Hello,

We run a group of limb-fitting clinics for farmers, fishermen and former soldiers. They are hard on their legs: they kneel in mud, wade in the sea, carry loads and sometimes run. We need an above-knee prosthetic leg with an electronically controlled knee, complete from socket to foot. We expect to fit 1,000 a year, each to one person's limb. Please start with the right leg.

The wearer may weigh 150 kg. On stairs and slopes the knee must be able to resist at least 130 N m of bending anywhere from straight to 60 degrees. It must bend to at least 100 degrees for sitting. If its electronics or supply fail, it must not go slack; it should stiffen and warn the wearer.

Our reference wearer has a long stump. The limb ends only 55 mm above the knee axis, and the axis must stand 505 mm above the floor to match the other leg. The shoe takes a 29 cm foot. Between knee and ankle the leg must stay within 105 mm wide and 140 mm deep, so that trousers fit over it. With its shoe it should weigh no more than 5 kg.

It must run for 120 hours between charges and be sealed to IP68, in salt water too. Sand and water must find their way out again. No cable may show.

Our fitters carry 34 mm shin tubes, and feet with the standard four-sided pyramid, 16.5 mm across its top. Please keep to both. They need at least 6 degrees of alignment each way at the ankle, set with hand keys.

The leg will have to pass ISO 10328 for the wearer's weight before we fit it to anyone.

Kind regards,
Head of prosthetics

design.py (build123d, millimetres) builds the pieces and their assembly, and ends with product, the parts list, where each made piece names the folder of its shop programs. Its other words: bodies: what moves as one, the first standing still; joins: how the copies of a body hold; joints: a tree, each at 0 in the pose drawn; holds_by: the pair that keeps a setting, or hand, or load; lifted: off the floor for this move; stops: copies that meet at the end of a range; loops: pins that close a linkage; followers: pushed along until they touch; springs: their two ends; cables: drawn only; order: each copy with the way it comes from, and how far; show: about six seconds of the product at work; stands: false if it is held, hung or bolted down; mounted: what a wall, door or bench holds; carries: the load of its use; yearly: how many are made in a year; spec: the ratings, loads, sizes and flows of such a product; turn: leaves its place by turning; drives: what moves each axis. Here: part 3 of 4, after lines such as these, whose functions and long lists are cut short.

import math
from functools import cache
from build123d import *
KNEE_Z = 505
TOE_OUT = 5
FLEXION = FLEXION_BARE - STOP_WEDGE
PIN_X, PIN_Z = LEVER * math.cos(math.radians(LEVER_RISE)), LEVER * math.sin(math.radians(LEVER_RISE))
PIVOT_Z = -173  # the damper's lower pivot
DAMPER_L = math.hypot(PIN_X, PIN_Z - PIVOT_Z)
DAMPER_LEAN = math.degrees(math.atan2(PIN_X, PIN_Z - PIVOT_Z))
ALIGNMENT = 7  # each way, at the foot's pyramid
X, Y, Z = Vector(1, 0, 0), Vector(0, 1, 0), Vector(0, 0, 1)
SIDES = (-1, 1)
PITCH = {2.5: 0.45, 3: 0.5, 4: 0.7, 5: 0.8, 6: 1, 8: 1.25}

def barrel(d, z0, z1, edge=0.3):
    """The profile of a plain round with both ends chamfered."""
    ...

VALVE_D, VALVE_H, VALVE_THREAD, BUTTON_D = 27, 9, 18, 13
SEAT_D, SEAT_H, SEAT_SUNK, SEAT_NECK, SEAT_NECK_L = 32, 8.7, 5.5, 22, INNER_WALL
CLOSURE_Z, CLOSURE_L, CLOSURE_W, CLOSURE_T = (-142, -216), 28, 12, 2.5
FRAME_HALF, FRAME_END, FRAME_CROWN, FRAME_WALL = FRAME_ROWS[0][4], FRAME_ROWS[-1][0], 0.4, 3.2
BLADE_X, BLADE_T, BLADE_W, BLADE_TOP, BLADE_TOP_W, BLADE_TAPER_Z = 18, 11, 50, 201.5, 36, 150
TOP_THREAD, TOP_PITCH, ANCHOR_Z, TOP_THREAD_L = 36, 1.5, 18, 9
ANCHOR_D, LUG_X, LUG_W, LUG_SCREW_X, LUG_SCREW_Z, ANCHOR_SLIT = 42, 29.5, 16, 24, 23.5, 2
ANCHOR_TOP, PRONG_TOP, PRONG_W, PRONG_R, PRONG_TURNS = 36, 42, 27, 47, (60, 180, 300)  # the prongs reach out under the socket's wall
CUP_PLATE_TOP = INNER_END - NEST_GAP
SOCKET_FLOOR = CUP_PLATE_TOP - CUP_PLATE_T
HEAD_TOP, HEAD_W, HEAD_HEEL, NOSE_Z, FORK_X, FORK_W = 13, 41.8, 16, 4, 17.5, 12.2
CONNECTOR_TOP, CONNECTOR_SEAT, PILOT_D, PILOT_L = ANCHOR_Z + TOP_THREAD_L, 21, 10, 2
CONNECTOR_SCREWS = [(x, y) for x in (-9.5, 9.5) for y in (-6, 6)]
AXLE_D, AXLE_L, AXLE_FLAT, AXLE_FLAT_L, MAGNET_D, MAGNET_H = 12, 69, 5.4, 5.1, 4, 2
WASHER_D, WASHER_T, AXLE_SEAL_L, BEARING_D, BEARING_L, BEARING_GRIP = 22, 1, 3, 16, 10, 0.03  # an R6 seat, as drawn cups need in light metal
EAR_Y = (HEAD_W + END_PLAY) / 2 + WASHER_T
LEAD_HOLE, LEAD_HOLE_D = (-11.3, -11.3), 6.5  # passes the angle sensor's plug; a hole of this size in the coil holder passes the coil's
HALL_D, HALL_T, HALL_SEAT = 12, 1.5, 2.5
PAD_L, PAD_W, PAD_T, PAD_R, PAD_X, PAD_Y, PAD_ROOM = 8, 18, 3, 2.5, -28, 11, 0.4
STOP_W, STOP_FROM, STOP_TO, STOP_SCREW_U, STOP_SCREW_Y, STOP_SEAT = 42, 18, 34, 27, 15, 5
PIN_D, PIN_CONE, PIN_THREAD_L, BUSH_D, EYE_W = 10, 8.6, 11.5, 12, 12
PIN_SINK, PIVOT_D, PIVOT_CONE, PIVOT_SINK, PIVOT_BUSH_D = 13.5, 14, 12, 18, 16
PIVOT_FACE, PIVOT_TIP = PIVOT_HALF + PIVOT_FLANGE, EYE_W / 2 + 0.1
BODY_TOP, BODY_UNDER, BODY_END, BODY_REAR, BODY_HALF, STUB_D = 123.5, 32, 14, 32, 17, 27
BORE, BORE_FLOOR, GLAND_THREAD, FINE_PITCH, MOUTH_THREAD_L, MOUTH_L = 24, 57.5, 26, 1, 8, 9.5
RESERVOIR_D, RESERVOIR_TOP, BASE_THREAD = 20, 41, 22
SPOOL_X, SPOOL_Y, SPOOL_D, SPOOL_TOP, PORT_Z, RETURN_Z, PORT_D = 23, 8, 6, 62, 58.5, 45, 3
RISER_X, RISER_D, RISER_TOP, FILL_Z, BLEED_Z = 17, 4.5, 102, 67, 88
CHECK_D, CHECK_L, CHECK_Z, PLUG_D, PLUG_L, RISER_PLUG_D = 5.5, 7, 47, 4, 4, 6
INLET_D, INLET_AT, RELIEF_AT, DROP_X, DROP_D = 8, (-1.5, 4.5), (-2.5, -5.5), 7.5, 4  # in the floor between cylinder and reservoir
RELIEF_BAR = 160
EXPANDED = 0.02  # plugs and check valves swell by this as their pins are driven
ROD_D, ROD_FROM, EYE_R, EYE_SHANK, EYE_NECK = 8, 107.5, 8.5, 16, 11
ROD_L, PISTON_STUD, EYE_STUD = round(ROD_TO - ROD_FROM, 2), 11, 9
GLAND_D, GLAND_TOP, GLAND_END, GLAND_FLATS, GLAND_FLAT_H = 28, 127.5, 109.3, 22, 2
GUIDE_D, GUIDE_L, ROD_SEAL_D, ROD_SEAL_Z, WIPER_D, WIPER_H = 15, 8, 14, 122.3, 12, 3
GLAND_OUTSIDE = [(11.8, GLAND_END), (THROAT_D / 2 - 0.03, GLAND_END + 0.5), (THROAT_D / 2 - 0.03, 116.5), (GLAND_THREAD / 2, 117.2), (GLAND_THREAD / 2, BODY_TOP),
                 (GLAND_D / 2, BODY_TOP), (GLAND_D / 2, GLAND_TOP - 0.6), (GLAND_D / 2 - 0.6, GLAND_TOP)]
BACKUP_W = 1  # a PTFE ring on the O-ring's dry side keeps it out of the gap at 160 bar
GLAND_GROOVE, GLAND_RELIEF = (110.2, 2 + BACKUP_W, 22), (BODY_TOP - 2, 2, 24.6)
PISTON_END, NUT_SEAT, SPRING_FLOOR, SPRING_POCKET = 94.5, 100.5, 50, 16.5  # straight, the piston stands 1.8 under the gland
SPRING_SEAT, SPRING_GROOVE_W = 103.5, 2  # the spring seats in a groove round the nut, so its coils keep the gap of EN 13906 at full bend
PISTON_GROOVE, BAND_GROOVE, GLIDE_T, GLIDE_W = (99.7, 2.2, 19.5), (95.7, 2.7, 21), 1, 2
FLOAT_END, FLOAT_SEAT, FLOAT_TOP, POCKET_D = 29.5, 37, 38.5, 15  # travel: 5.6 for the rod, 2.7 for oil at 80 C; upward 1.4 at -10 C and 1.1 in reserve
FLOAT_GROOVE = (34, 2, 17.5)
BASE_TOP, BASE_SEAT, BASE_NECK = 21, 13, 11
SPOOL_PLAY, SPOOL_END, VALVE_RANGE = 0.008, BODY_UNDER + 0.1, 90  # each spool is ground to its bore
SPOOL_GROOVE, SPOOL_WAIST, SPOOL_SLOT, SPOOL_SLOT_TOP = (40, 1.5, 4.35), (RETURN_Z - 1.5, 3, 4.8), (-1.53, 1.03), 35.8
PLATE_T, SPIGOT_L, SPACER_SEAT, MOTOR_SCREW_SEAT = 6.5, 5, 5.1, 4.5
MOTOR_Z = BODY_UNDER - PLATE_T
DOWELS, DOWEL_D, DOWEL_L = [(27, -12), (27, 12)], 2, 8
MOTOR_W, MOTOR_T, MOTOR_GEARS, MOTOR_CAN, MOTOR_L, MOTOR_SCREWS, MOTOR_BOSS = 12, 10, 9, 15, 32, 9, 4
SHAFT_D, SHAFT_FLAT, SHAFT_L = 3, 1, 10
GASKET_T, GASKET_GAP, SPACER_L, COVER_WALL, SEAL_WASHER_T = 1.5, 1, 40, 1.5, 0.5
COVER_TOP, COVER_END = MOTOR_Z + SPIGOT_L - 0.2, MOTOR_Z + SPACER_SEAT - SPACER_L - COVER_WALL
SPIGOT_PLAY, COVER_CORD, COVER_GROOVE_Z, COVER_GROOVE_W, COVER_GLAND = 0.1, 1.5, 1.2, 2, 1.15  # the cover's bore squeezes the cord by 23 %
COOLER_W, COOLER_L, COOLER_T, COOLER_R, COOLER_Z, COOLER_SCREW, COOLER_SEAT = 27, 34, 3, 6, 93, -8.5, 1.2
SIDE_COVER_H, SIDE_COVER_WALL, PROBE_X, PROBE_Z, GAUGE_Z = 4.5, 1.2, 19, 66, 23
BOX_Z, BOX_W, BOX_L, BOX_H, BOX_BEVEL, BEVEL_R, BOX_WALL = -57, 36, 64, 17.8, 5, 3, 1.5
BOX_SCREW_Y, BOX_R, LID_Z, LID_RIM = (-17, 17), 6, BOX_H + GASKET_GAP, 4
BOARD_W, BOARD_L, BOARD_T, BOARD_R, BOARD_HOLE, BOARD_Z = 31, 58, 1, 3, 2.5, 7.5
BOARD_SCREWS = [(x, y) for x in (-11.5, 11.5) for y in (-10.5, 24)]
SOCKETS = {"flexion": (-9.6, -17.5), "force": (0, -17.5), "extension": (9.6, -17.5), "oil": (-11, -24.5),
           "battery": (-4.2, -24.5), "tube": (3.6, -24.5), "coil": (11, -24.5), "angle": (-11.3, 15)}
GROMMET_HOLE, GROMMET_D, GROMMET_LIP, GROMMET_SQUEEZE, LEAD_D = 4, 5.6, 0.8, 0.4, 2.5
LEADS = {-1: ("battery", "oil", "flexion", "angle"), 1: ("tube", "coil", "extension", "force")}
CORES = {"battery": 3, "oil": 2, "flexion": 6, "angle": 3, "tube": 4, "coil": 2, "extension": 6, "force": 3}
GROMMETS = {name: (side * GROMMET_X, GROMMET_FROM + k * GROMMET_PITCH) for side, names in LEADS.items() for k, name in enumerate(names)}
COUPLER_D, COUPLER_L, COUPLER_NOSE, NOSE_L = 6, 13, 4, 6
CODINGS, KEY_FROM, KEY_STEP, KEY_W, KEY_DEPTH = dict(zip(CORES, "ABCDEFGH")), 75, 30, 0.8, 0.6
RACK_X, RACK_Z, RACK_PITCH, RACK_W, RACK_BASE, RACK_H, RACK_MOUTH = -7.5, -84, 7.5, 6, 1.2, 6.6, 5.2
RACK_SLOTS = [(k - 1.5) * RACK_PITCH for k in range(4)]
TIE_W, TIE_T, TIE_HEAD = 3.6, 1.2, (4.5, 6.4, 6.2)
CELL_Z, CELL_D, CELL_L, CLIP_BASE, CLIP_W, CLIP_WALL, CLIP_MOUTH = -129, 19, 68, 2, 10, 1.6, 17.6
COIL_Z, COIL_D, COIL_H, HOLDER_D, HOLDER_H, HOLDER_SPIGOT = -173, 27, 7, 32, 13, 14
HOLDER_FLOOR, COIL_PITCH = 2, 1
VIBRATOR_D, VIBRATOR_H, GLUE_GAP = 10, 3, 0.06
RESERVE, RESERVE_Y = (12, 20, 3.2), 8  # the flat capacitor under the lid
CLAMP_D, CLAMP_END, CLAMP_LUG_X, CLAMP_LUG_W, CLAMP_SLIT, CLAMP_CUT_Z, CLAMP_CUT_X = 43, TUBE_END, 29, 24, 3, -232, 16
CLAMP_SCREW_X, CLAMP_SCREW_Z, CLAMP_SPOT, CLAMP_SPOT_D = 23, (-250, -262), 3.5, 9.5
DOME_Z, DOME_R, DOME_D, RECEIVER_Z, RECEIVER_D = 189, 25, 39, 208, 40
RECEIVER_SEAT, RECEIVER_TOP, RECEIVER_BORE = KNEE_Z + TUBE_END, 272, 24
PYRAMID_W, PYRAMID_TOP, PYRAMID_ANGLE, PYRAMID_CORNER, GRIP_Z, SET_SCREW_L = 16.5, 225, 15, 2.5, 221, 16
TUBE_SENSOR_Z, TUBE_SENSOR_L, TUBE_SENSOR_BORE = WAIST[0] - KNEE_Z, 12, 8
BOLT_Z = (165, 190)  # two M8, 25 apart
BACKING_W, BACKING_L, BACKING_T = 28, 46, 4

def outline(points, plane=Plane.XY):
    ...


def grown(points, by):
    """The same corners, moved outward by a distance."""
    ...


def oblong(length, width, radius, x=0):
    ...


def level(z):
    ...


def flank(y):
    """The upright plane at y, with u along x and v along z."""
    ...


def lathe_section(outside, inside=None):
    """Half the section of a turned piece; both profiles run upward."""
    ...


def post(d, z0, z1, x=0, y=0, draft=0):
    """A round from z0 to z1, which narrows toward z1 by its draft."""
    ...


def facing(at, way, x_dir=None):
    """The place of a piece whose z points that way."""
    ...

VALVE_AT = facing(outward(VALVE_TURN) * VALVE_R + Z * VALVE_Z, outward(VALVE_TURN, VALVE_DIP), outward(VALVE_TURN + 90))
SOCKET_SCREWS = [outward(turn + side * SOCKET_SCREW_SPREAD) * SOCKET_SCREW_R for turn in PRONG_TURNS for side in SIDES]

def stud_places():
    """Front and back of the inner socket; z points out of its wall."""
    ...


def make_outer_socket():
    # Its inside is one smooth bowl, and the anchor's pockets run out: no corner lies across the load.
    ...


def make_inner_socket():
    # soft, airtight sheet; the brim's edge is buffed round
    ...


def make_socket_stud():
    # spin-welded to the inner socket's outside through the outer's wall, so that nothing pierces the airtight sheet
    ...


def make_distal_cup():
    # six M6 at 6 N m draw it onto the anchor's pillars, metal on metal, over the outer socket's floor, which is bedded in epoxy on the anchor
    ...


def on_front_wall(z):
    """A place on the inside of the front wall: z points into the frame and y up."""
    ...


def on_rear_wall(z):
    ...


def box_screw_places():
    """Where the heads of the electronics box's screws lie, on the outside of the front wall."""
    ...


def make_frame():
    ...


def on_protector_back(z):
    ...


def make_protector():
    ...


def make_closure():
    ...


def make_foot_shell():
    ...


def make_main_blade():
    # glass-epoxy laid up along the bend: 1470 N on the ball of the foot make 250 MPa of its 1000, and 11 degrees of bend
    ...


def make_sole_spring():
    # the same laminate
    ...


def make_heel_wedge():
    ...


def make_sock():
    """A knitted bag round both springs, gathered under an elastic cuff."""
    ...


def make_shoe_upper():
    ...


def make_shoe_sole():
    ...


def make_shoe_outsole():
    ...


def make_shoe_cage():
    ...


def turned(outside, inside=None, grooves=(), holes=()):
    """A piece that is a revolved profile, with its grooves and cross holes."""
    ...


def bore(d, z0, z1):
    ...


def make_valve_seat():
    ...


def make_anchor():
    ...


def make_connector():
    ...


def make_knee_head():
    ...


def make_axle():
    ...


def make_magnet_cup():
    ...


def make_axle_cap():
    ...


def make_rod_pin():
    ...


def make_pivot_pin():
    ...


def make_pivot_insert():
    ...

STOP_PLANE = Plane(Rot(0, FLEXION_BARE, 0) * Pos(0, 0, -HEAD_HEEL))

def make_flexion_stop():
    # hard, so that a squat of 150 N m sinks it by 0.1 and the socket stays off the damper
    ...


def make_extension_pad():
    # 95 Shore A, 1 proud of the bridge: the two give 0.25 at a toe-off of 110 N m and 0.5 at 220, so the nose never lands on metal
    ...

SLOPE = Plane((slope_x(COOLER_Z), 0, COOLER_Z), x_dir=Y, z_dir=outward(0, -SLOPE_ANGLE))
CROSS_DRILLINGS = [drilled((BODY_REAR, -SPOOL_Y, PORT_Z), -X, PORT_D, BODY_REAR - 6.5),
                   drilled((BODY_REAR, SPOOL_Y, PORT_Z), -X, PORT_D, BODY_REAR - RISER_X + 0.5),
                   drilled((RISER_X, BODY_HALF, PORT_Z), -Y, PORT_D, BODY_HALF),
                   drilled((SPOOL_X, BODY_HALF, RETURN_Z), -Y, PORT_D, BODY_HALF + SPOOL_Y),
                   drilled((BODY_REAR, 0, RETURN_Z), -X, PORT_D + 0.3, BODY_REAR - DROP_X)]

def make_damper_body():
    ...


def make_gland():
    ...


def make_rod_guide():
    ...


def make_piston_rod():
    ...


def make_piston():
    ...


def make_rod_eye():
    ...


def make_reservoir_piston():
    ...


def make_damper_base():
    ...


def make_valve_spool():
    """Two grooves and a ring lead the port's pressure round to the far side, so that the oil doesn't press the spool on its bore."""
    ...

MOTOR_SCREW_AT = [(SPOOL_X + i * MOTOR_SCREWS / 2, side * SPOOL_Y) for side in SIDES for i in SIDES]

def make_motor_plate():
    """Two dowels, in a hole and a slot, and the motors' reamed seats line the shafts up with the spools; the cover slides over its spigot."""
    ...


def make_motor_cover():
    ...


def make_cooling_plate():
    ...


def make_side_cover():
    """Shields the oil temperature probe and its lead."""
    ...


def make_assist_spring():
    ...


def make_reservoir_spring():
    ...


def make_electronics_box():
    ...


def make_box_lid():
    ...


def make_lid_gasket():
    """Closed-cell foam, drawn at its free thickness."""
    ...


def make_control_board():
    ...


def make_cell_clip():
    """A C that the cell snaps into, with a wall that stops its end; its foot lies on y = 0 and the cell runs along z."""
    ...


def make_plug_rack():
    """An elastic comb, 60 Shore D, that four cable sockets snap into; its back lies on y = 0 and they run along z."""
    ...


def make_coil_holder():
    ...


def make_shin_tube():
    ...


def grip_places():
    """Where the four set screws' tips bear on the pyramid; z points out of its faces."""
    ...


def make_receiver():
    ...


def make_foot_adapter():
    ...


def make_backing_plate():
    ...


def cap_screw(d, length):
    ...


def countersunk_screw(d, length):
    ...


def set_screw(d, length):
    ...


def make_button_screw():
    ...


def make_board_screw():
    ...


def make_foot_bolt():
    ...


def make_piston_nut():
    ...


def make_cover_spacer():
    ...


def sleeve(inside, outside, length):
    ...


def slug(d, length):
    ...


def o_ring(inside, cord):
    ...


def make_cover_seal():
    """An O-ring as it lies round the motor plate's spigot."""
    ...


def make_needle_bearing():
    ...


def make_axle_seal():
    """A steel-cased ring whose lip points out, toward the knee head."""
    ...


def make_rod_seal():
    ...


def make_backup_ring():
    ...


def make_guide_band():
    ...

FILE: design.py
def make_wiper():
    return turned([*bore(WIPER_D, 0, WIPER_H), (4.6, WIPER_H)], [(4.8, 0), (4.8, 1), (3.98, WIPER_H)])


def ball_valve(d, seat, ball):
    """An insert with its ball on the seat; oil passes toward +z."""
    with BuildPart() as valve:
        revolve(lathe_section(barrel(d + EXPANDED, 0, CHECK_L), [*bore(seat, 0, 1.6), *bore(d - 0.9, 1.8, CHECK_L - 0.6), *bore(d - 2, CHECK_L - 0.6, CHECK_L)]), Axis.Z)
        with Locations((0, 0, 1.5 + math.sqrt(ball ** 2 - seat ** 2) / 2)):
            Sphere(ball / 2)
    return valve.part


def make_valve_motor():
    end = -MOTOR_GEARS - MOTOR_CAN
    with BuildPart() as motor:
        with Locations((0, 0, -MOTOR_GEARS / 2)):
            Box(MOTOR_W, MOTOR_T, MOTOR_GEARS)
        add(post(MOTOR_BOSS, 0, 0.8))
        with BuildSketch(level(-MOTOR_GEARS)):
            Circle(MOTOR_W / 2)
            Rectangle(MOTOR_W, MOTOR_T, mode=Mode.INTERSECT)
        extrude(amount=-MOTOR_CAN)
        add(post(4, end, -MOTOR_L))
        with Locations((0, 0, end - 2.5)):  # the encoder's board and magnet
            Box(MOTOR_W, MOTOR_T, 1)
        add(post(7.6, 3 - MOTOR_L, -MOTOR_L))
        add(post(SHAFT_D + 0.06, -3, 1), mode=Mode.SUBTRACT)
        for side in SIDES:
            add(post(1.6, -2, 0, side * MOTOR_SCREWS / 2), mode=Mode.SUBTRACT)
    return motor.part


def make_motor_shaft():
    with BuildPart() as shaft:
        add(post(SHAFT_D, -2.9, SHAFT_L))
        with Locations((0, SHAFT_FLAT + 1, SHAFT_L / 2 + 1)):
            Box(SHAFT_D, 2, SHAFT_L, mode=Mode.SUBTRACT)
    return shaft.part


def make_grommet():
    """Drawn at its free size: the hole and the lead both squeeze it."""
    outside = [*bore(GROMMET_D - 0.6, -GROMMET_LIP, 0), *bore(GROMMET_HOLE + GROMMET_SQUEEZE, 0, BOX_WALL), *bore(GROMMET_D, BOX_WALL, BOX_WALL + GROMMET_LIP)]
    return turned(outside, bore(LEAD_D - GROMMET_SQUEEZE, -GROMMET_LIP, BOX_WALL + GROMMET_LIP))


def coupler_nose(lead):
    """Round, with a flat and the keyway of that lead's coding."""
    keyway = Solid.make_box(2, KEY_W, NOSE_L, Plane((COUPLER_NOSE / 2 - KEY_DEPTH, -KEY_W / 2, 0))).rotate(Axis.Z, KEY_FROM + KEY_STEP * list(CODINGS).index(lead))
    return post(COUPLER_NOSE, 0, NOSE_L) - Solid.make_box(2, 8, NOSE_L, Plane((COUPLER_NOSE / 2 - 0.5, -4, 0))) - keyway


def make_lead_socket(lead):
    with BuildPart() as socket:
        revolve(lathe_section(barrel(COUPLER_D, 0, COUPLER_L, 0.5)), Axis.Z)
        add(coupler_nose(lead), mode=Mode.SUBTRACT)
    return socket.part


def make_lead_plug(lead):
    with BuildPart() as plug:
        revolve(lathe_section(barrel(COUPLER_D, -COUPLER_L, 0, 0.5)), Axis.Z)
        add(coupler_nose(lead))
    return plug.part


def make_cell_strap():
    """A cable tie round the cell and through the frame's front wall, which lies under y = 0."""
    r, under = CELL_D / 2, -FRAME_WALL - FRAME_CROWN - 2 * GLUE_GAP
    loop = [(-r, under, 0.5), (r, under, 0.5), (r, CLIP_BASE + CELL_D, r), (-r, CLIP_BASE + CELL_D, r)]
    with BuildPart() as strap:
        extrude(outline(grown(loop, TIE_T)), TIE_W / 2, both=True)
        with Locations((-r - TIE_HEAD[0] / 2, CLIP_BASE + r)):
            Box(*TIE_HEAD)
        extrude(outline(loop), TIE_W, both=True, mode=Mode.SUBTRACT)
    return strap.part


def make_reserve_capacitor():
    with BuildPart() as capacitor:
        extrude(outline(oblong(*RESERVE[:2], 1)), RESERVE[2], dir=-Z)
    return capacitor.part


def make_force_gauge():
    with BuildPart() as gauge:
        revolve(lathe_section(bore(STUB_D + 5, -5, 5), bore(STUB_D, -5, 5)), Axis.Z, 40)
    return gauge.part


def make_tube_sensor():
    """A ring, so that water runs through: its gauges are bonded in the receiver's waist, under their amplifier."""
    return turned(bore(RECEIVER_BORE - 0.1, 0, TUBE_SENSOR_L), bore(TUBE_SENSOR_BORE, 0, TUBE_SENSOR_L))


def make_charging_coil():
    return turned([*bore(COIL_D - 3, HOLDER_FLOOR, HOLDER_H - COIL_H), *barrel(COIL_D, HOLDER_H - COIL_H, HOLDER_H + 0.5, 0.5)])


def make_air_valve():
    with BuildPart() as valve:
        revolve(lathe_section([*bore(VALVE_THREAD, -7, 0), *barrel(VALVE_D, 0, VALVE_H, 1.5)], [*bore(4, -7, VALVE_H - 3), *bore(BUTTON_D, VALVE_H - 3, VALVE_H)]), Axis.Z)
        with PolarLocations(VALVE_D / 2 + 1, 12):
            Cylinder(1.8, 2 * VALVE_H, mode=Mode.SUBTRACT)
    return valve.part


# ================================================================ assembly

KNEE = Pos(0, 0, KNEE_Z)
FOOT = Rot(0, 0, -TOE_OUT)
DAMPER = KNEE * Pos(0, 0, PIVOT_Z) * Rot(0, DAMPER_LEAN, 0)
BOX, CELL, COIL = KNEE * on_front_wall(BOX_Z), KNEE * on_front_wall(CELL_Z) * Pos(0, 0, 2 * GLUE_GAP), KNEE * on_rear_wall(COIL_Z)
SEAT, STOP, COOLER = KNEE * VALVE_AT * Pos(0, 0, -SEAT_SUNK), KNEE * STOP_PLANE.location, DAMPER * SLOPE.location
LEFT_FACE = DAMPER * flank(-BODY_HALF).location
GRIPS = [FOOT * grip.location for grip in grip_places()]
VALVES = [DAMPER * Pos(SPOOL_X, side * SPOOL_Y, 0) for side in SIDES]
RACK_Y = FRAME_HALF - FRAME_WALL - GLUE_GAP
# The tube's coupler is the right rack's rearmost, where the fitter reaches it through the open back.
COUPLERS = {name: KNEE * Pos(RACK_X - side * x, side * (RACK_Y - RACK_BASE - COUPLER_D / 2), RACK_Z - COUPLER_L / 2) for side, names in LEADS.items() for name, x in zip(names, RACK_SLOTS)}


def both_sides(x, y, z):
    """Two places on the knee whose z points outward."""
    return [KNEE * facing((x, side * y, z), Y * side, Z) for side in SIDES]


def in_groove(groove):
    return Pos(0, 0, groove[0] + groove[1] / 2)


if __name__ == "__main__":
    m5_screw, button_screw, grommet, axle_cap = cap_screw(5, 16), make_button_screw(), make_grommet(), make_axle_cap()
    seal_washer = sleeve(2.7, 6, SEAL_WASHER_T)
    each = lambda places, piece: [place * piece for place in places]
    assembly = Compound(children=[
        KNEE * make_outer_socket(),  # Outer socket-1
        KNEE * make_inner_socket(),  # Inner socket-1
        KNEE * Pos(0, 0, SOCKET_FLOOR) * make_distal_cup(),  # Distal cup-1
        *each([KNEE * Pos(spot + Z * (CUP_PLATE_TOP - 0.03)) for spot in SOCKET_SCREWS], countersunk_screw(6, 12)),  # Socket screw
        *each([KNEE * place for place in stud_places()], make_socket_stud()),  # Socket stud
        SEAT * make_valve_seat(),  # Valve seat-1
        SEAT * Pos(0, 0, SEAT_H) * make_air_valve(),  # Air valve-1
        SEAT * Pos(0, 0, SEAT_H + VALVE_H - 3) * slug(BUTTON_D, 4),  # Air valve button-1
        KNEE * make_anchor(),  # Anchor-1
        KNEE * facing((LUG_SCREW_X, -LUG_W / 2, LUG_SCREW_Z), -Y) * m5_screw,  # Anchor screw-1
        KNEE * make_connector(),  # Threaded connector-1
        *[KNEE * Pos(x, y, CONNECTOR_SEAT) * m5_screw for x, y in CONNECTOR_SCREWS],  # Connector screw
        KNEE * make_knee_head(),  # Knee head-1
        both_sides(0, 0, 0)[0] * make_axle(),  # Knee axle-1
        KNEE * Pos(0, 0, AXLE_FLAT + 5) * set_screw(5, 5),  # Axle set screw-1
        both_sides(0, AXLE_L / 2, 0)[0] * make_magnet_cup(),  # Magnet cup-1
        both_sides(0, AXLE_L / 2 - MAGNET_H, 0)[0] * slug(MAGNET_D, MAGNET_H),  # Angle magnet-1
        both_sides(PIN_X, 0, PIN_Z)[0] * make_rod_pin(),  # Rod pin-1
        *each(both_sides(PIN_X, HEAD_W / 2 - 0.03, PIN_Z), countersunk_screw(6, 12)),  # Pin screw

        KNEE * make_frame(),  # Frame-1
        *each(both_sides(0, EAR_Y + AXLE_SEAL_L, 0), make_needle_bearing()),  # Needle bearing
        *each(both_sides(0, EAR_Y, 0), make_axle_seal()),  # Axle seal
        *each(both_sides(0, EAR_Y - WASHER_T, 0), sleeve(AXLE_D + 0.2, WASHER_D, WASHER_T)),  # Thrust washer
        both_sides(0, FRAME_HALF, 0)[0] * Rot(0, 0, -90) * axle_cap,  # Axle cap-1
        both_sides(0, FRAME_HALF, 0)[1] * axle_cap,  # Axle cap-2
        both_sides(0, FRAME_HALF + HALL_SEAT - HALL_T, 0)[0] * slug(HALL_D, HALL_T),  # Angle sensor-1
        KNEE * facing((LEAD_HOLE[0], -FRAME_HALF, LEAD_HOLE[1]), Y) * sleeve(1.2, LEAD_HOLE_D, 3),  # Lead seal-1
        *each([KNEE * Pos(PAD_X, side * PAD_Y, NOSE_Z - PAD_T) for side in SIDES], make_extension_pad()),  # Extension pad
        STOP * make_flexion_stop(),  # Flexion stop-1
        *each([STOP * Pos(STOP_SCREW_U, side * STOP_SCREW_Y, STOP_SEAT) for side in SIDES], cap_screw(3, 12)),  # Stop screw
        *each(both_sides(0, 0, PIVOT_Z), make_pivot_insert()),  # Pivot insert
        both_sides(0, 0, PIVOT_Z)[0] * make_pivot_pin(),  # Pivot pin-1
        *each(both_sides(0, PIVOT_FACE - 0.04, PIVOT_Z), countersunk_screw(8, 12)),  # Pivot screw

        DAMPER * make_damper_body(),  # Damper body-1
        DAMPER * make_damper_base(),  # Damper base-1
        DAMPER * facing((0, -EYE_W / 2, 0), Y) * sleeve(PIVOT_D, PIVOT_BUSH_D, EYE_W),  # Pivot bush-1
        DAMPER * facing((0, -EYE_W / 2, DAMPER_L), Y) * sleeve(PIN_D, BUSH_D, EYE_W),  # Eye bush-1
        DAMPER * make_gland(),  # Gland-1
        DAMPER * make_rod_guide(),  # Rod guide-1
        DAMPER * facing((0, 0, ROD_SEAL_Z), -Z) * make_rod_seal(),  # Rod seal-1
        DAMPER * Pos(0, 0, GLAND_TOP - WIPER_H) * make_wiper(),  # Rod wiper-1
        DAMPER * in_groove(GLAND_GROOVE) * Pos(0, 0, -BACKUP_W / 2) * o_ring(21.5, 1.5),  # Gland seal-1
        DAMPER * Pos(0, 0, GLAND_GROOVE[0] + GLAND_GROOVE[1] - BACKUP_W) * make_backup_ring(),  # Back-up ring-1
        DAMPER * Pos(0, 0, ROD_FROM) * make_piston_rod(),  # Piston rod-1
        DAMPER * Pos(0, 0, DAMPER_L) * make_rod_eye(),  # Rod eye-1
        DAMPER * make_piston(),  # Piston-1
        DAMPER * facing((0, 0, NUT_SEAT), -Z) * make_piston_nut(),  # Piston nut-1
        DAMPER * in_groove(PISTON_GROOVE) * o_ring(19, 1.5),  # Piston seal-1
        DAMPER * in_groove(PISTON_GROOVE) * Pos(0, 0, -GLIDE_W / 2) * sleeve(BORE - 2 * GLIDE_T, BORE, GLIDE_W),  # Glide ring-1
        DAMPER * Pos(0, 0, BAND_GROOVE[0] + 0.1) * make_guide_band(),  # Guide band-1
        DAMPER * Pos(0, 0, SPRING_FLOOR) * make_assist_spring(),  # Assist spring-1
        DAMPER * make_reservoir_piston(),  # Reservoir piston-1
        DAMPER * in_groove(FLOAT_GROOVE) * o_ring(17, 1.5),  # Reservoir seal-1
        DAMPER * Pos(0, 0, BASE_SEAT) * make_reservoir_spring(),  # Reservoir spring-1
        DAMPER * Pos(RISER_X, 0, CHECK_Z) * ball_valve(CHECK_D, 3, 3.5),  # Check valve-1
        DAMPER * Pos(*INLET_AT, RESERVOIR_TOP + 0.2) * ball_valve(INLET_D, 4.5, 5),  # Inlet check valve-1
        DAMPER * facing((*RELIEF_AT, RESERVOIR_TOP + 0.2 + CHECK_L), -Z) * ball_valve(CHECK_D, 1.5, 2.5),  # Relief valve-1
        *each([DAMPER * facing(h["at"] + h["along"] * 0.1, h["along"]) for h in CROSS_DRILLINGS], slug(PLUG_D + EXPANDED, PLUG_L)),  # Drilling plug
        DAMPER * Pos(RISER_X, 0, BODY_UNDER) * slug(RISER_PLUG_D + EXPANDED, RISER_PLUG_D),  # Riser plug-1
        DAMPER * facing((BODY_REAR - 0.04, 0, FILL_Z), X) * countersunk_screw(3, 8),  # Fill screw-1
        LEFT_FACE * Pos(RISER_X, BLEED_Z) * sleeve(3.1, 6, 0.8),  # Bleed seal-1
        LEFT_FACE * Pos(RISER_X, BLEED_Z, 0.8) * cap_screw(3, 6),  # Bleed screw-1
        *each(VALVES, make_valve_spool()),  # Valve spool
        *each([valve * in_groove(SPOOL_GROOVE) for valve in VALVES], o_ring(4, 1)),  # Spool seal
        DAMPER * Pos(0, 0, MOTOR_Z) * make_motor_plate(),  # Motor plate-1
        *each([valve * Pos(0, 0, MOTOR_Z) for valve in VALVES], make_valve_motor()),  # Valve motor
        *each([valve * Pos(0, 0, MOTOR_Z) for valve in VALVES], make_motor_shaft()),  # Valve motor shaft
        *each([DAMPER * Pos(x, y, MOTOR_Z + MOTOR_SCREW_SEAT) for x, y in MOTOR_SCREW_AT], cap_screw(1.6, 6)),  # Motor screw
        *each([DAMPER * Pos(x, y, BODY_UNDER - DOWEL_L / 2) for x, y in DOWELS], turned(barrel(DOWEL_D, 0, DOWEL_L, 0.2))),  # Plate dowel
        DAMPER * facing((SPOOL_X, 0, MOTOR_Z + SPACER_SEAT), -Z) * make_cover_spacer(),  # Cover spacer-1
        DAMPER * Pos(0, 0, MOTOR_Z + COVER_GROOVE_Z + COVER_GROOVE_W / 2) * make_cover_seal(),  # Cover seal-1
        DAMPER * facing((SPOOL_X, 0, COVER_END), -Z) * seal_washer,  # Cover washer-1
        DAMPER * facing((SPOOL_X, 0, COVER_END - SEAL_WASHER_T), -Z) * cap_screw(2.5, 6),  # Cover screw-1
        DAMPER * make_motor_cover(),  # Motor cover-1
        *[valve * facing((0, 0, COVER_END + COVER_WALL), -Z) * grommet for valve in VALVES],  # Motor grommet
        COOLER * make_cooling_plate(),  # Cooling plate-1
        COOLER * Pos(0, COOLER_SCREW, COOLER_SEAT) * button_screw,  # Cooling plate screw-1
        LEFT_FACE * make_side_cover(),  # Side cover-1
        LEFT_FACE * Pos(PROBE_X, PROBE_Z) * slug(6, 2.4),  # Oil temperature probe-1
        DAMPER * Pos(0, 0, GAUGE_Z) * Rot(0, 0, 70) * make_force_gauge(),  # Knee moment sensor-1

        BOX * make_electronics_box(),  # Electronics box-1
        *each([BOX * facing((0, y, 0), -Z) for y in BOX_SCREW_Y], turned(bore(4, -4, 0), bore(3, -4, 0))),  # Box insert
        *each([KNEE * place * Pos(0, 0, -0.04) for place in box_screw_places()], countersunk_screw(3, 8)),  # Box screw
        BOX * Pos(0, 0, BOX_WALL) * slug(VIBRATOR_D, VIBRATOR_H),  # Vibrator-1
        BOX * Pos(0, 0, BOARD_Z) * make_control_board(),  # Control board-1
        BOX * Pos(0, 0, BOX_H + (GASKET_GAP - GASKET_T) / 2) * make_lid_gasket(),  # Lid gasket-1
        BOX * Pos(0, 0, LID_Z) * make_box_lid(),  # Box lid-1
        BOX * Pos(0, RESERVE_Y, LID_Z) * make_reserve_capacitor(),  # Reserve capacitor-1
        *[BOX * Pos(x, y, LID_Z) * grommet for x, y in GROMMETS.values()],  # Lid grommet
        *[BOX * Pos(x, y, LID_Z + BOX_WALL) * seal_washer for x, y in BOARD_SCREWS],  # Lid washer
        *each([BOX * Pos(x, y, LID_Z + BOX_WALL + SEAL_WASHER_T) for x, y in BOARD_SCREWS], make_board_screw()),  # Board screw
        *each([CELL * Rot(0, 0, turn) * Pos(0, CELL_L / 2 + 0.1) * Rot(90, 0, 0) for turn in (0, 180)], make_cell_clip()),  # Cell clip
        CELL * facing((0, -CELL_L / 2, CLIP_BASE + CELL_D / 2), Y) * slug(CELL_D, CELL_L),  # Battery-1
        CELL * Rot(90, 0, 0) * make_cell_strap(),  # Cell strap-1
        *each([KNEE * Pos(RACK_X, side * RACK_Y, RACK_Z - RACK_W / 2) * Rot(0, 0, 90 + 90 * side) for side in SIDES], make_plug_rack()),  # Plug rack
        COUPLERS["battery"] * make_lead_socket("battery"),  # Lead socket A-1
        COUPLERS["battery"] * make_lead_plug("battery"),  # Lead plug A-1
        COUPLERS["oil"] * make_lead_socket("oil"),  # Lead socket B-1
        COUPLERS["oil"] * make_lead_plug("oil"),  # Lead plug B-1
        COUPLERS["flexion"] * make_lead_socket("flexion"),  # Lead socket C-1
        COUPLERS["flexion"] * make_lead_plug("flexion"),  # Lead plug C-1
        COUPLERS["angle"] * make_lead_socket("angle"),  # Lead socket D-1
        COUPLERS["angle"] * make_lead_plug("angle"),  # Lead plug D-1
        COUPLERS["tube"] * make_lead_socket("tube"),  # Lead socket E-1
        COUPLERS["tube"] * make_lead_plug("tube"),  # Lead plug E-1
        COUPLERS["coil"] * make_lead_socket("coil"),  # Lead socket F-1
        COUPLERS["coil"] * make_lead_plug("coil"),  # Lead plug F-1
        COUPLERS["extension"] * make_lead_socket("extension"),  # Lead socket G-1
        COUPLERS["extension"] * make_lead_plug("extension"),  # Lead plug G-1
        COUPLERS["force"] * make_lead_socket("force"),  # Lead socket H-1
        COUPLERS["force"] * make_lead_plug("force"),  # Lead plug H-1
        COIL * make_coil_holder(),  # Coil holder-1
        COIL * make_charging_coil(),  # Charging receiver-1

        KNEE * make_protector(),  # Protector-1
        *each([KNEE * on_protector_back(z) for z in CLOSURE_Z], make_closure()),  # Closure

        *each([KNEE * facing((CLAMP_SCREW_X, CLAMP_SPOT - CLAMP_LUG_W / 2, z), -Y) for z in CLAMP_SCREW_Z], cap_screw(5, 20)),  # Clamp screw
        KNEE * make_shin_tube(),  # Shin tube-1
        KNEE * Pos(0, 0, TUBE_SENSOR_Z) * make_tube_sensor(),  # Tube load sensor-1
        FOOT * make_receiver(),  # Pyramid receiver-1
        *each([grip * Pos(0, 0, SET_SCREW_L) for grip in GRIPS], set_screw(8, SET_SCREW_L)),  # Alignment screw

        FOOT * make_foot_adapter(),  # Foot adapter-1
        FOOT * make_main_blade(),  # Main blade-1
        FOOT * facing((BLADE_X + BLADE_T, 0, sum(BOLT_Z) / 2), X, Y) * make_backing_plate(),  # Backing plate-1
        *each([FOOT * facing((BLADE_X + BLADE_T + BACKING_T, 0, z), X) for z in BOLT_Z], sleeve(8.4, 16, 1.6)),  # Foot washer
        *each([FOOT * facing((BLADE_X + BLADE_T + BACKING_T + 1.6, 0, z), X) for z in BOLT_Z], make_foot_bolt()),  # Foot bolt
        FOOT * make_sole_spring(),  # Sole blade-1
        FOOT * make_heel_wedge(),  # Heel wedge-1
        FOOT * make_sock(),  # Sock-1
        FOOT * make_foot_shell(),  # Foot shell-1
        FOOT * make_shoe_upper(),  # Shoe upper-1
        FOOT * make_shoe_sole(),  # Shoe sole-1
        FOOT * make_shoe_cage(),  # Shoe cage-1
        FOOT * make_shoe_outsole(),  # Shoe outsole-1
    ])


def at(place, x=0, y=0, z=0):
    return list((place * Pos(x, y, z)).position)


def way(place, x=0, y=0, z=0):
    return list((place * Pos(x, y, z)).position - place.position)


def copies(name, count):
    return [f"{name}-{k + 1}" for k in range(count)]


def made(folder, material, finish, *threads):
    return {"folder": folder, "material": material, "finish": finish, **({"threads": list(threads)} if threads else {})}


def bought(name, material, finish, grams, **more):
    return {"bought": name, "material": material, "finish": finish, "grams": grams, **more}


def stainless(name):
    return {"bought": name, "material": "stainless steel 316", "finish": "stainless steel"}


def nitrile(name):
    return {"bought": name, "material": "rubber NBR"}


def thread(male, d, pitch, z0, z1, x=0):
    return {"male": male, "d": d, "pitch": pitch, "from": [x, 0, z0], "to": [x, 0, z1]}


def put(names, source=None, travel=40, **more):
    names = [names] if isinstance(names, str) else names
    return {"put": names, **({"from": list(source), "travel": travel} if source else {}), **more}


def group(name, *steps):
    return {"group": name, "steps": list(steps)}


def lead(name, start, route, d=LEAD_D):
    """A cable from its start along the inside of the frame to its plug."""
    plug = [["shin", at(COUPLERS[name], z=-COUPLER_L - gap), list(Z)] for gap in (2, 0)]
    return {"d": d, "finish": "black rubber", "through": [*start, *(["shin", at(KNEE, *p)] for p in route), *plug]}


def pigtail(name):
    """A sheathed cable from its sealed socket through its grommet, and its cores, which pass inside the lid's posts on their way to the board."""
    (x, y), (u, v) = GROMMETS[name], SOCKETS[name]
    inward, onward = way(BOX, z=-1), way(BOX, u - x, v - y)
    sheathed = [["shin", at(COUPLERS[name], z=COUPLER_L), list(Z)], *(["shin", at(BOX, x, y, z), inward] for z in (LID_Z + 3, LID_Z - GROMMET_LIP))]
    cores = [[["shin", at(BOX, x + pin / 3, y, LID_Z - GROMMET_LIP), inward], *([["shin", at(BOX, (x + pin) / 2, (y + v) / 2, LID_Z - 4), onward]] if v < 0 else []),
              ["shin", at(BOX, u + pin, v, BOARD_Z + BOARD_T + 3), inward]] for pin in (k - (CORES[name] - 1) / 2 for k in range(CORES[name]))]
    return [{"d": LEAD_D, "finish": "black rubber", "through": sheathed}, *({"d": 0.5, "finish": "black rubber", "through": core} for core in cores)]


ALLOY, HARD_STEEL = "aluminium 7075-T6", "stainless steel 420"
MOTOR, SHOE, AIR_VALVE = "micro metal gear motor N20, 3 V, 100 rpm, 0.6 A stalled, encoder", "training shoe", "suction socket expulsion valve, M18 x 1"
# The springs come from the foot's own maker, cured, bonded, and graded for the wearer's weight.
FOOT_SPRINGS, GLASS_EPOXY = "high-profile prosthetic foot keel, size 29, for 150 kg, tested to ISO 10328", "unidirectional glass-fibre epoxy laminate"
UP, DOWN, BACK = way(DAMPER, z=1), way(DAMPER, z=-1), way(DAMPER, x=1)
LEFT, RIGHT = -Y, Y
COUPLER = "overmoulded miniature cable connector, plug and socket, latching, {} poles, coding {}, 2 A, IP68"
PAIRS = {name: [f"Lead socket {coding}-1", f"Lead plug {coding}-1"] for name, coding in CODINGS.items()}
BALL_VALVES = ["Check valve-1", "Inlet check valve-1", "Relief valve-1"]
SCREW_TURNS = 4 * 360
FLOAT_TRAVEL = lambda bend: -(ROD_D / RESERVOIR_D) ** 2 * (DAMPER_L - (Vector(PIN_X, 0, PIN_Z).rotate(Axis.Y, bend) - Z * PIVOT_Z).length)


def gait(bend, flexion_valve, extension_valve, seconds):
    return {"move": {"knee": bend, "flexion valve": flexion_valve, "extension valve": extension_valve, "reservoir": round(FLOAT_TRAVEL(bend), 2)}, "seconds": seconds}


product = {
    "name": "Above-knee prosthetic leg with a microprocessor-controlled hydraulic knee",
    "yearly": 1000,
    "pieces": {
        "Outer socket": made("outer_socket", "PA12", "#232120 paint"),
        "Inner socket": made("inner_socket", "LDPE", "#d9d6cc plastic"),
        "Distal cup": made("distal_cup", ALLOY, "aluminium"),
        "Socket screw": stainless("ISO10642 M6x12"),
        "Socket stud": made("socket_stud", "LDPE", "#232120 plastic"),
        "Valve seat": made("valve_seat", "LDPE", "#b9bcc6 plastic"),
        "Air valve": bought(AIR_VALVE, "acetal (POM)", "#2a2a2c plastic", 7, threads=[thread(True, VALVE_THREAD, 1, 0, -7)]),
        "Air valve button": bought(AIR_VALVE, "acetal (POM)", "#3f78b5 plastic", 1),
        "Anchor": made("anchor", HARD_STEEL, "blackened steel", thread(False, TOP_THREAD, TOP_PITCH, ANCHOR_Z, ANCHOR_TOP)),
        "Anchor screw": {"bought": "ISO4762 M5x16", "material": "alloy steel 42CrMo4", "finish": "brass"},  # class 12.9, yellow zinc flake, for 10 N m
        "Threaded connector": made("connector", "titanium grade 2", "titanium", thread(True, TOP_THREAD, TOP_PITCH, ANCHOR_Z, CONNECTOR_TOP)),
        "Connector screw": stainless("ISO4762 M5x16 A4-100"),  # for 7.5 N m: these four carry the wearer
        "Knee head": made("knee_head", ALLOY, "aluminium"),
        "Knee axle": made("axle", "bearing steel 100Cr6", "chrome"),
        "Axle set screw": stainless("ISO4026 M5x5"),
        "Magnet cup": made("magnet_cup", "brass C360", "brass"),
        "Angle magnet": {"bought": "MAGNET 4x2"},  # magnetised across its diameter
        "Rod pin": made("rod_pin", HARD_STEEL, "stainless steel"),
        "Pin screw": stainless("ISO10642 M6x12"),
        "Frame": made("frame", "aluminium A356", "#17171a paint"),
        "Needle bearing": bought("full-complement drawn cup needle bearing HN1210, 12 x 16 x 10", "bearing steel 100Cr6", "bright steel", 5.3),
        "Axle seal": bought("steel-cased lip seal G 12 x 16 x 3, for drawn cups", "rubber NBR", "black rubber", 0.6),
        "Thrust washer": bought("polymer thrust washer 12 x 22 x 1", "acetal (POM)", "#3a3a3a plastic", 0.4),
        "Axle cap": made("axle_cap", "PC-ABS", "#242426 plastic"),
        "Angle sensor": bought("potted Hall angle sensor, 3 V 5 mA, 12 bit", "epoxy", "black plastic", 1),
        "Lead seal": bought("split rubber bung 6.5 x 3, potted round the lead", "rubber CR", "black rubber", 0.1),
        "Extension pad": made("extension_pad", "TPU", "black plastic"),
        "Flexion stop": made("flexion_stop", "acetal (POM)", "black plastic"),
        "Stop screw": stainless("ISO4762 M3x12"),
        "Pivot insert": made("pivot_insert", ALLOY, "aluminium"),
        "Pivot pin": made("pivot_pin", HARD_STEEL, "stainless steel"),
        "Pivot screw": stainless("ISO10642 M8x12"),
        "Pivot bush": bought("wrapped composite bush 14 x 16 x 12", "bronze strip with PTFE lining", "bronze", 4.2),
        "Damper body": made("damper_body", ALLOY, "#c4c1aa anodised aluminium", thread(False, GLAND_THREAD, FINE_PITCH, BODY_TOP, BODY_TOP - MOUTH_THREAD_L),
                            thread(False, BASE_THREAD, FINE_PITCH, BODY_END, BODY_END + MOUTH_THREAD_L)),
        "Damper base": made("damper_base", ALLOY, "aluminium", thread(True, BASE_THREAD, FINE_PITCH, BODY_END + 2, BASE_TOP)),
        "Eye bush": bought("wrapped composite bush 10 x 12 x 12", "bronze strip with PTFE lining", "bronze", 3.1),
        "Gland": made("gland", ALLOY, "#38383a anodised aluminium", thread(True, GLAND_THREAD, FINE_PITCH, GLAND_OUTSIDE[2][1], GLAND_RELIEF[0])),
        "Rod guide": made("rod_guide", "phosphor bronze", "bronze"),
        "Rod seal": bought("hydraulic rod seal 8 x 14 x 4, polyurethane u-cup, 400 bar", "polyurethane 93 shore a", "blue", 0.4),
        "Rod wiper": bought("metal-cased rod wiper seal 8 x 12 x 3", "rubber NBR", "#a8402c rubber", 0.4),
        "Gland seal": nitrile("ORING 21.5x1.5"),
        "Back-up ring": bought("PTFE back-up ring 22 x 24.5 x 1, scarf-cut", "PTFE", "white plastic", 0.2, flexible=True),
        "Piston rod": made("piston_rod", HARD_STEEL, "stainless steel", thread(True, 6, 1, -2, -PISTON_STUD), thread(True, 6, 1, ROD_L + 2, ROD_L + EYE_STUD)),
        "Rod eye": made("rod_eye", ALLOY, "aluminium", thread(False, 6, 1, -EYE_SHANK, -BUSH_D / 2)),
        "Piston": made("piston", "phosphor bronze", "bronze", thread(False, 6, 1, NUT_SEAT, ROD_FROM)),
        "Piston nut": stainless("ISO4035 M6"),
        "Piston seal": nitrile("ORING 19x1.5"),  # lies still under the glide ring, and presses it out
        "Glide ring": bought("PTFE-bronze piston glide ring 24 x 22 x 2, 400 bar", "PTFE", "#6b5a3c plastic", 0.4, flexible=True),
        "Guide band": bought("PTFE-bronze piston guide band 24 x 21 x 2.5", "PTFE", "#6b5a3c plastic", 0.8, flexible=True),
        "Assist spring": made("assist_spring", "spring steel", "steel"),
        "Reservoir piston": made("reservoir_piston", "brass C360", "brass"),
        "Reservoir seal": nitrile("ORING 17x1.5"),
        "Reservoir spring": made("reservoir_spring", "spring steel", "steel"),
        "Check valve": bought("insert check valve 5.5 x 7, 280 bar", "stainless steel 304", "stainless steel", 0.8),
        "Inlet check valve": bought("insert check valve 8 x 7, 280 bar", "stainless steel 304", "stainless steel", 1.7),
        "Relief valve": bought(f"insert relief valve 5.5 x 7, opens at {RELIEF_BAR} bar", "stainless steel 304", "stainless steel", 0.8),
        "Drilling plug": bought("expander sealing plug 4 x 4, 350 bar", "stainless steel 304", "stainless steel", 0.3),
        "Riser plug": bought("expander sealing plug 6 x 6, 350 bar", "stainless steel 304", "stainless steel", 1.1),
        "Fill screw": stainless("ISO10642 M3x8"),
        "Bleed seal": bought("copper sealing washer 3 x 6 x 0.8", "copper", "copper", 0.15),
        "Bleed screw": stainless("ISO4762 M3x6"),
        "Valve spool": made("valve_spool", HARD_STEEL, "stainless steel"),
        "Spool seal": nitrile("ORING 4x1"),
        "Motor plate": made("motor_plate", ALLOY, "aluminium"),
        "Valve motor": bought(MOTOR, "steel", "zinc steel", 11.4, threads=[thread(False, 1.6, 0.35, 0, -1.5, side * MOTOR_SCREWS / 2) for side in SIDES]),
        "Valve motor shaft": bought(MOTOR, "steel", "steel", 0.6),
        "Motor screw": stainless("ISO4762 M1.6x6"),
        "Plate dowel": stainless("ISO2338 2x8"),
        "Cover spacer": bought("hexagon spacer M2.5 x 40, male-female, 4 across flats", "brass C360", "brass", 4.6,
                               threads=[thread(True, 2.5, PITCH[2.5], 0, -6), thread(False, 2.5, PITCH[2.5], SPACER_L, SPACER_L - 6)]),
        "Cover seal": bought("nitrile sealing ring, 24 inside, cord 1.5, laid round an oblong spigot", "rubber NBR", "black rubber", 0.2),
        "Cover washer": {"bought": "NYLON M2.5"},
        "Cover screw": stainless("ISO4762 M2.5x6"),
        "Motor cover": made("motor_cover", "PBT-GF30", "#2c2c2e plastic"),
        "Motor grommet": bought("sealing grommet 2.5 x 4 x 1.5", "silicone", "black rubber", 0.05),
        "Cooling plate": made("cooling_plate", "aluminium 6061-T6", "#5d5a5c anodised aluminium"),
        "Cooling plate screw": stainless("ISO7380 M3x6"),
        "Side cover": made("side_cover", "PA6", "#dcd6b4 plastic"),
        "Oil temperature probe": bought("potted NTC temperature sensor 10 k", "epoxy", "black plastic", 0.3),
        "Knee moment sensor": bought("potted strain gauge sensor with amplifier, 3 V 2 mA", "epoxy", "black plastic", 1),
        "Electronics box": made("electronics_box", "PC-ABS V0", "#2c2c2e plastic"),
        "Box insert": {"bought": "INSERT M3x4"},
        "Box screw": stainless("ISO10642 M3x8"),
        "Vibrator": bought("coin vibrator 10 x 3, 3 V 70 mA", "steel", "steel", 1),
        "Control board": made("control_board", "FR4", "green"),
        "Board screw": stainless("TAPPING 2.2x19"),
        "Lid gasket": made("lid_gasket", "foam", "black rubber"),
        "Lid washer": {"bought": "NYLON M2.5"},
        "Box lid": made("box_lid", "PC-ABS V0", "#2c2c2e plastic"),
        "Reserve capacitor": bought("prismatic supercapacitor 0.22 F 4.5 V, 0.2 ohm, with leads", "aluminium", "aluminium", 1.2),
        "Lid grommet": bought("sealing grommet 2.5 x 4 x 1.5", "silicone", "black rubber", 0.05),
        "Cell clip": made("cell_clip", "PC-ABS", "#2c2c2e plastic"),
        "Cell strap": bought("cable tie 3.6 x 140, nylon, 180 N", "pa66", "black plastic", 0.7, flexible=True),
        "Plug rack": made("plug_rack", "TPU", "#2c2c2e plastic"),
        **{f"Lead {half} {coding}": bought(COUPLER.format(CORES[name], coding), "PA6", "black plastic", 1) for name, coding in CODINGS.items() for half in ("socket", "plug")},
        "Battery": bought("sealed lithium-ion battery pack 18650, 3.6 V 3.4 Ah, with protection and thermistor", "steel", "#2f5fa8 plastic", 50),
        "Coil holder": made("coil_holder", "PC", "#242426 plastic"),
        "Charging receiver": bought("potted inductive charging receiver with magnet, 5 V 0.3 A", "epoxy", "#3a3a3c plastic", 14,
                                    threads=[thread(True, COIL_D, COIL_PITCH, HOLDER_H - COIL_H, HOLDER_H)]),
        "Protector": made("protector", "TPU", "#404043 plastic"),
        "Closure": made("closure", "TPU", "#2c2c2e plastic"),
        "Clamp screw": stainless("ISO4762 M5x20"),  # for 3.5 N m, in turn: more overstrains the cast lug
        "Shin tube": made("shin_tube", ALLOY, "aluminium"),
        "Tube load sensor": bought("potted strain gauge sensor for axial load and ankle moment, 3 V 3 mA", "epoxy", "black plastic", 20),
        "Pyramid receiver": made("receiver", HARD_STEEL, "stainless steel"),
        "Alignment screw": {"bought": "ISO4026 M8x16", "material": "alloy steel 42CrMo4", "finish": "zinc steel"},  # class 45H, silver zinc flake, for 15 N m
        "Foot adapter": made("foot_adapter", HARD_STEEL, "stainless steel"),
        "Main blade": bought(FOOT_SPRINGS, GLASS_EPOXY, "#d19a4c plastic", 290),
        "Backing plate": made("backing_plate", "aluminium 6061-T6", "aluminium"),
        "Foot washer": stainless("ISO7089 M8"),
        "Foot bolt": stainless("ISO4017 M8x25"),
        "Sole blade": bought(FOOT_SPRINGS, GLASS_EPOXY, "#d19a4c plastic", 140),
        "Heel wedge": made("heel_wedge", "rubber NBR", "black rubber"),
        "Sock": bought("knitted polyethylene foot sock", "fabric", "#161616 fabric", 12),
        "Foot shell": made("foot_shell", "TPU", "#dba078 plastic"),
        "Shoe upper": bought(SHOE, "fabric", "#e9e8ec fabric", 130, prop=True),
        "Shoe sole": bought(SHOE, "foam", "#eeebe6 rubber", 165, prop=True),
        "Shoe outsole": bought(SHOE, "rubber", "#5f6e73 rubber", 45, prop=True),
        "Shoe cage": bought(SHOE, "TPU", "#a3a3ad plastic", 10, prop=True),
    },
    "bodies": {
        "thigh": ["Outer socket-1", "Inner socket-1", "Distal cup-1", "Valve seat-1", "Air valve-1", "Air valve button-1", "Anchor-1", "Anchor screw-1", "Threaded connector-1",
                  *copies("Socket screw", 6), *copies("Socket stud", 2),
                  *copies("Connector screw", 4), "Knee head-1", "Knee axle-1", "Axle set screw-1", "Magnet cup-1", "Angle magnet-1", "Rod pin-1", "Pin screw-1", "Pin screw-2"],
        "shin": ["Frame-1", "Angle sensor-1", "Flexion stop-1", "Pivot pin-1", "Cell strap-1", "Electronics box-1", "Vibrator-1",
                 "Control board-1", "Box lid-1", "Reserve capacitor-1", "Battery-1", "Coil holder-1", "Charging receiver-1", "Protector-1", "Shin tube-1",
                 "Tube load sensor-1", "Pyramid receiver-1", "Lid gasket-1", "Lead seal-1", *copies("Lid washer", 4), *copies("Board screw", 4), *copies("Lid grommet", len(SOCKETS)),
                 *(copy for pair in PAIRS.values() for copy in pair),
                 *(copy for name in ("Needle bearing", "Axle seal", "Thrust washer", "Axle cap", "Pivot screw", "Plug rack", "Extension pad", "Stop screw",
                                     "Pivot insert", "Box insert", "Box screw", "Cell clip", "Closure", "Clamp screw") for copy in copies(name, 2))],
        "cylinder": ["Damper body-1", "Damper base-1", "Pivot bush-1", "Gland-1", "Rod guide-1", "Rod seal-1", "Rod wiper-1", "Gland seal-1", "Back-up ring-1", "Assist spring-1",
                     "Reservoir spring-1", *BALL_VALVES, *copies("Drilling plug", 5), "Riser plug-1", "Fill screw-1", "Bleed seal-1", "Bleed screw-1", "Motor plate-1",
                     *copies("Valve motor", 2), *copies("Motor screw", 4), *copies("Plate dowel", 2), "Cover spacer-1", "Cover seal-1", "Motor cover-1",
                     "Cover washer-1", "Cover screw-1", *copies("Motor grommet", 2),
                     "Cooling plate-1", "Cooling plate screw-1", "Side cover-1", "Oil temperature probe-1", "Knee moment sensor-1"],
        "rod": ["Piston rod-1", "Rod eye-1", "Eye bush-1", "Piston-1", "Piston nut-1", "Piston seal-1", "Glide ring-1", "Guide band-1"],
        "reservoir piston": ["Reservoir piston-1", "Reservoir seal-1"],
        "flexion spool": ["Valve spool-1", "Spool seal-1", "Valve motor shaft-1"],
        "extension spool": ["Valve spool-2", "Spool seal-2", "Valve motor shaft-2"],
        **{f"set screw {k}": [f"Alignment screw-{k}"] for k in range(1, 5)},
        "foot": ["Foot adapter-1", "Main blade-1", "Backing plate-1", *copies("Foot washer", 2), *copies("Foot bolt", 2), "Sole blade-1", "Heel wedge-1", "Sock-1",
                 "Foot shell-1", "Shoe upper-1", "Shoe sole-1", "Shoe cage-1", "Shoe outsole-1"],
    },
    "joins": [
        *([copy, "Inner socket-1", "weld"] for copy in ("Valve seat-1", *copies("Socket stud", 2))),
        ["Anchor-1", "Outer socket-1", "glue"],
        ["Magnet cup-1", "Knee axle-1", "glue"], ["Angle magnet-1", "Magnet cup-1", "glue"], ["Lead seal-1", "Frame-1", "glue"], ["Angle sensor-1", "Axle cap-1", "glue"],
        *([copy, "Frame-1", "glue"] for name in ("Extension pad", "Pivot insert", "Axle cap", "Cell clip", "Plug rack") for copy in copies(name, 2)),
        *([copy, "Frame-1", "press"] for name in ("Needle bearing", "Axle seal") for copy in copies(name, 2)),  # flush, by a stepped mandrel
        ["Coil holder-1", "Frame-1", "glue"],
        ["Pivot bush-1", "Damper base-1", "press"], ["Eye bush-1", "Rod eye-1", "press"], ["Rod guide-1", "Gland-1", "press"], ["Rod wiper-1", "Gland-1", "press"],
        # these go in loose, and are expanded by their pins until their lands bite and seal
        *([copy, "Damper body-1", "press"] for copy in (*BALL_VALVES, *copies("Drilling plug", 5), "Riser plug-1")),
        *([copy, "Damper body-1", "glue"] for copy in ("Side cover-1", "Oil temperature probe-1", "Knee moment sensor-1")),
        # anaerobic sealant; the base is turned to line its eye up before it sets
        ["Piston-1", "Piston rod-1", "glue"], ["Rod eye-1", "Piston rod-1", "glue"], ["Damper base-1", "Damper body-1", "glue"],
        ["Fill screw-1", "Damper body-1", "glue"], ["Motor plate-1", "Damper body-1", "glue"],
        *([copy, "Damper body-1", "press"] for copy in copies("Plate dowel", 2)),
        *([f"Valve motor shaft-{k}", f"Valve spool-{k}", "glue"] for k in (1, 2)),  # the flat drives; retaining compound fills its play in the slot
        ["Vibrator-1", "Electronics box-1", "glue"], ["Reserve capacitor-1", "Box lid-1", "glue"],
        *([copy, "Electronics box-1", "press"] for copy in copies("Box insert", 2)),  # knurled, and melted in
        *(["Battery-1", copy, "snap"] for copy in copies("Cell clip", 2)),
        ["Cell strap-1", "Battery-1", "tie"],
        *([PAIRS[name][0], f"Plug rack-{k}", "snap"] for k, side in enumerate(SIDES, 1) for name in LEADS[side]),
        *([copy, "Protector-1", "snap"] for copy in copies("Closure", 2)),
        ["Protector-1", "Frame-1", "snap"],  # it has no barb: it springs round the frame, and the closures keep it shut
        ["Shin tube-1", "Frame-1", "clamp"], ["Tube load sensor-1", "Pyramid receiver-1", "glue"], ["Pyramid receiver-1", "Shin tube-1", "glue"],
        *([copy, pin, "glue"] for name, pin in (("Pin screw", "Rod pin-1"), ("Pivot screw", "Pivot pin-1")) for copy in copies(name, 2)),  # thread locker, as on every screw that goes into metal
        ["Sole blade-1", "Main blade-1", "glue"], ["Heel wedge-1", "Sole blade-1", "glue"], ["Heel wedge-1", "Main blade-1", "glue"],
    ],
    "joints": [
        # The knee clears 135 degrees without its stop, but this socket would meet the damper before 120.
        # The wearer's hip swings it, and the oil that the valves shut in holds it
        {"name": "knee", "type": "hinge", "on": "thigh", "moves": "shin", "at": at(KNEE), "axis": [0, -1, 0], "range": [0, FLEXION], "holds_by": "load", "lifted": True},
        {"name": "damper pivot", "type": "hinge", "on": "shin", "moves": "cylinder", "at": at(DAMPER), "axis": [0, 1, 0]},
        {"name": "damper stroke", "type": "slide", "on": "cylinder", "moves": "rod", "at": at(DAMPER, z=GLAND_END), "axis": DOWN},
        {"name": "reservoir", "type": "slide", "on": "cylinder", "moves": "reservoir piston", "at": at(DAMPER, z=FLOAT_SEAT), "axis": UP,
         "range": [BASE_TOP - FLOAT_END, RESERVOIR_TOP - FLOAT_TOP], "holds_by": "load"},
        *({"name": f"{name} valve", "type": "hinge", "on": "cylinder", "moves": f"{name} spool", "at": at(valve, z=RETURN_Z), "axis": UP, "range": [0, VALVE_RANGE]}
          for name, valve in zip(("flexion", "extension"), VALVES)),
        *({"name": f"set screw {k + 1}", "type": "screw", "on": "shin", "moves": f"set screw {k + 1}", "at": at(grip, z=10), "axis": way(grip, z=-1),
           "pitch": PITCH[8], "range": [-SCREW_TURNS, SCREW_TURNS]} for k, grip in enumerate(GRIPS)),
        {"name": "ankle alignment", "type": "ball", "on": "shin", "moves": "foot", "at": [0, 0, DOME_Z], "axis": [0, 0, 1],
         "range": {"tilt": [-ALIGNMENT, ALIGNMENT], "lean": [-ALIGNMENT, ALIGNMENT], "turn": [-1, 1]},
         "holds_by": ["Alignment screw-1", "Foot adapter-1"], "lifted": True},
    ],
    # No spring pushes these: the fitter backs one out with a key and runs its opposite in, so that all four stay on the pyramid
    "followers": [{"joint": f"set screw {k}", "between": [f"Alignment screw-{k}", "Foot adapter-1"], "toward": 1} for k in range(1, 5)],
    "loops": [{"between": ["rod", "thigh"], "at": at(KNEE, PIN_X, 0, PIN_Z), "axis": [0, 1, 0]}],
    "stops": [{"joint": "knee", "at": 0, "between": ["Knee head-1", "Extension pad-1"]},
              {"joint": "knee", "at": FLEXION, "between": ["Knee head-1", "Flexion stop-1"]},
              *({"joint": f"{name} valve", "at": end, "between": [f"Valve spool-{k}", "Damper body-1"]} for k, name in ((1, "flexion"), (2, "extension")) for end in (0, VALVE_RANGE)),
              {"joint": "reservoir", "at": BASE_TOP - FLOAT_END, "between": ["Reservoir piston-1", "Damper base-1"]},
              {"joint": "reservoir", "at": RESERVOIR_TOP - FLOAT_TOP, "between": ["Reservoir piston-1", "Damper body-1"]}],
    "springs": [{"copy": "Assist spring-1", "from": ["cylinder", at(DAMPER, z=SPRING_FLOOR)], "to": ["rod", at(DAMPER, z=SPRING_SEAT)]},
                {"copy": "Reservoir spring-1", "from": ["cylinder", at(DAMPER, z=BASE_SEAT)], "to": ["reservoir piston", at(DAMPER, z=FLOAT_SEAT)]}],
    "drives": [{"joint": f"{name} valve", "by": [f"Valve motor-{k}", f"Valve motor shaft-{k}"], "rated": 0.03, "peak": 0.12, "speed": 600, "brake": False}
               for k, name in ((1, "flexion"), (2, "extension"))],
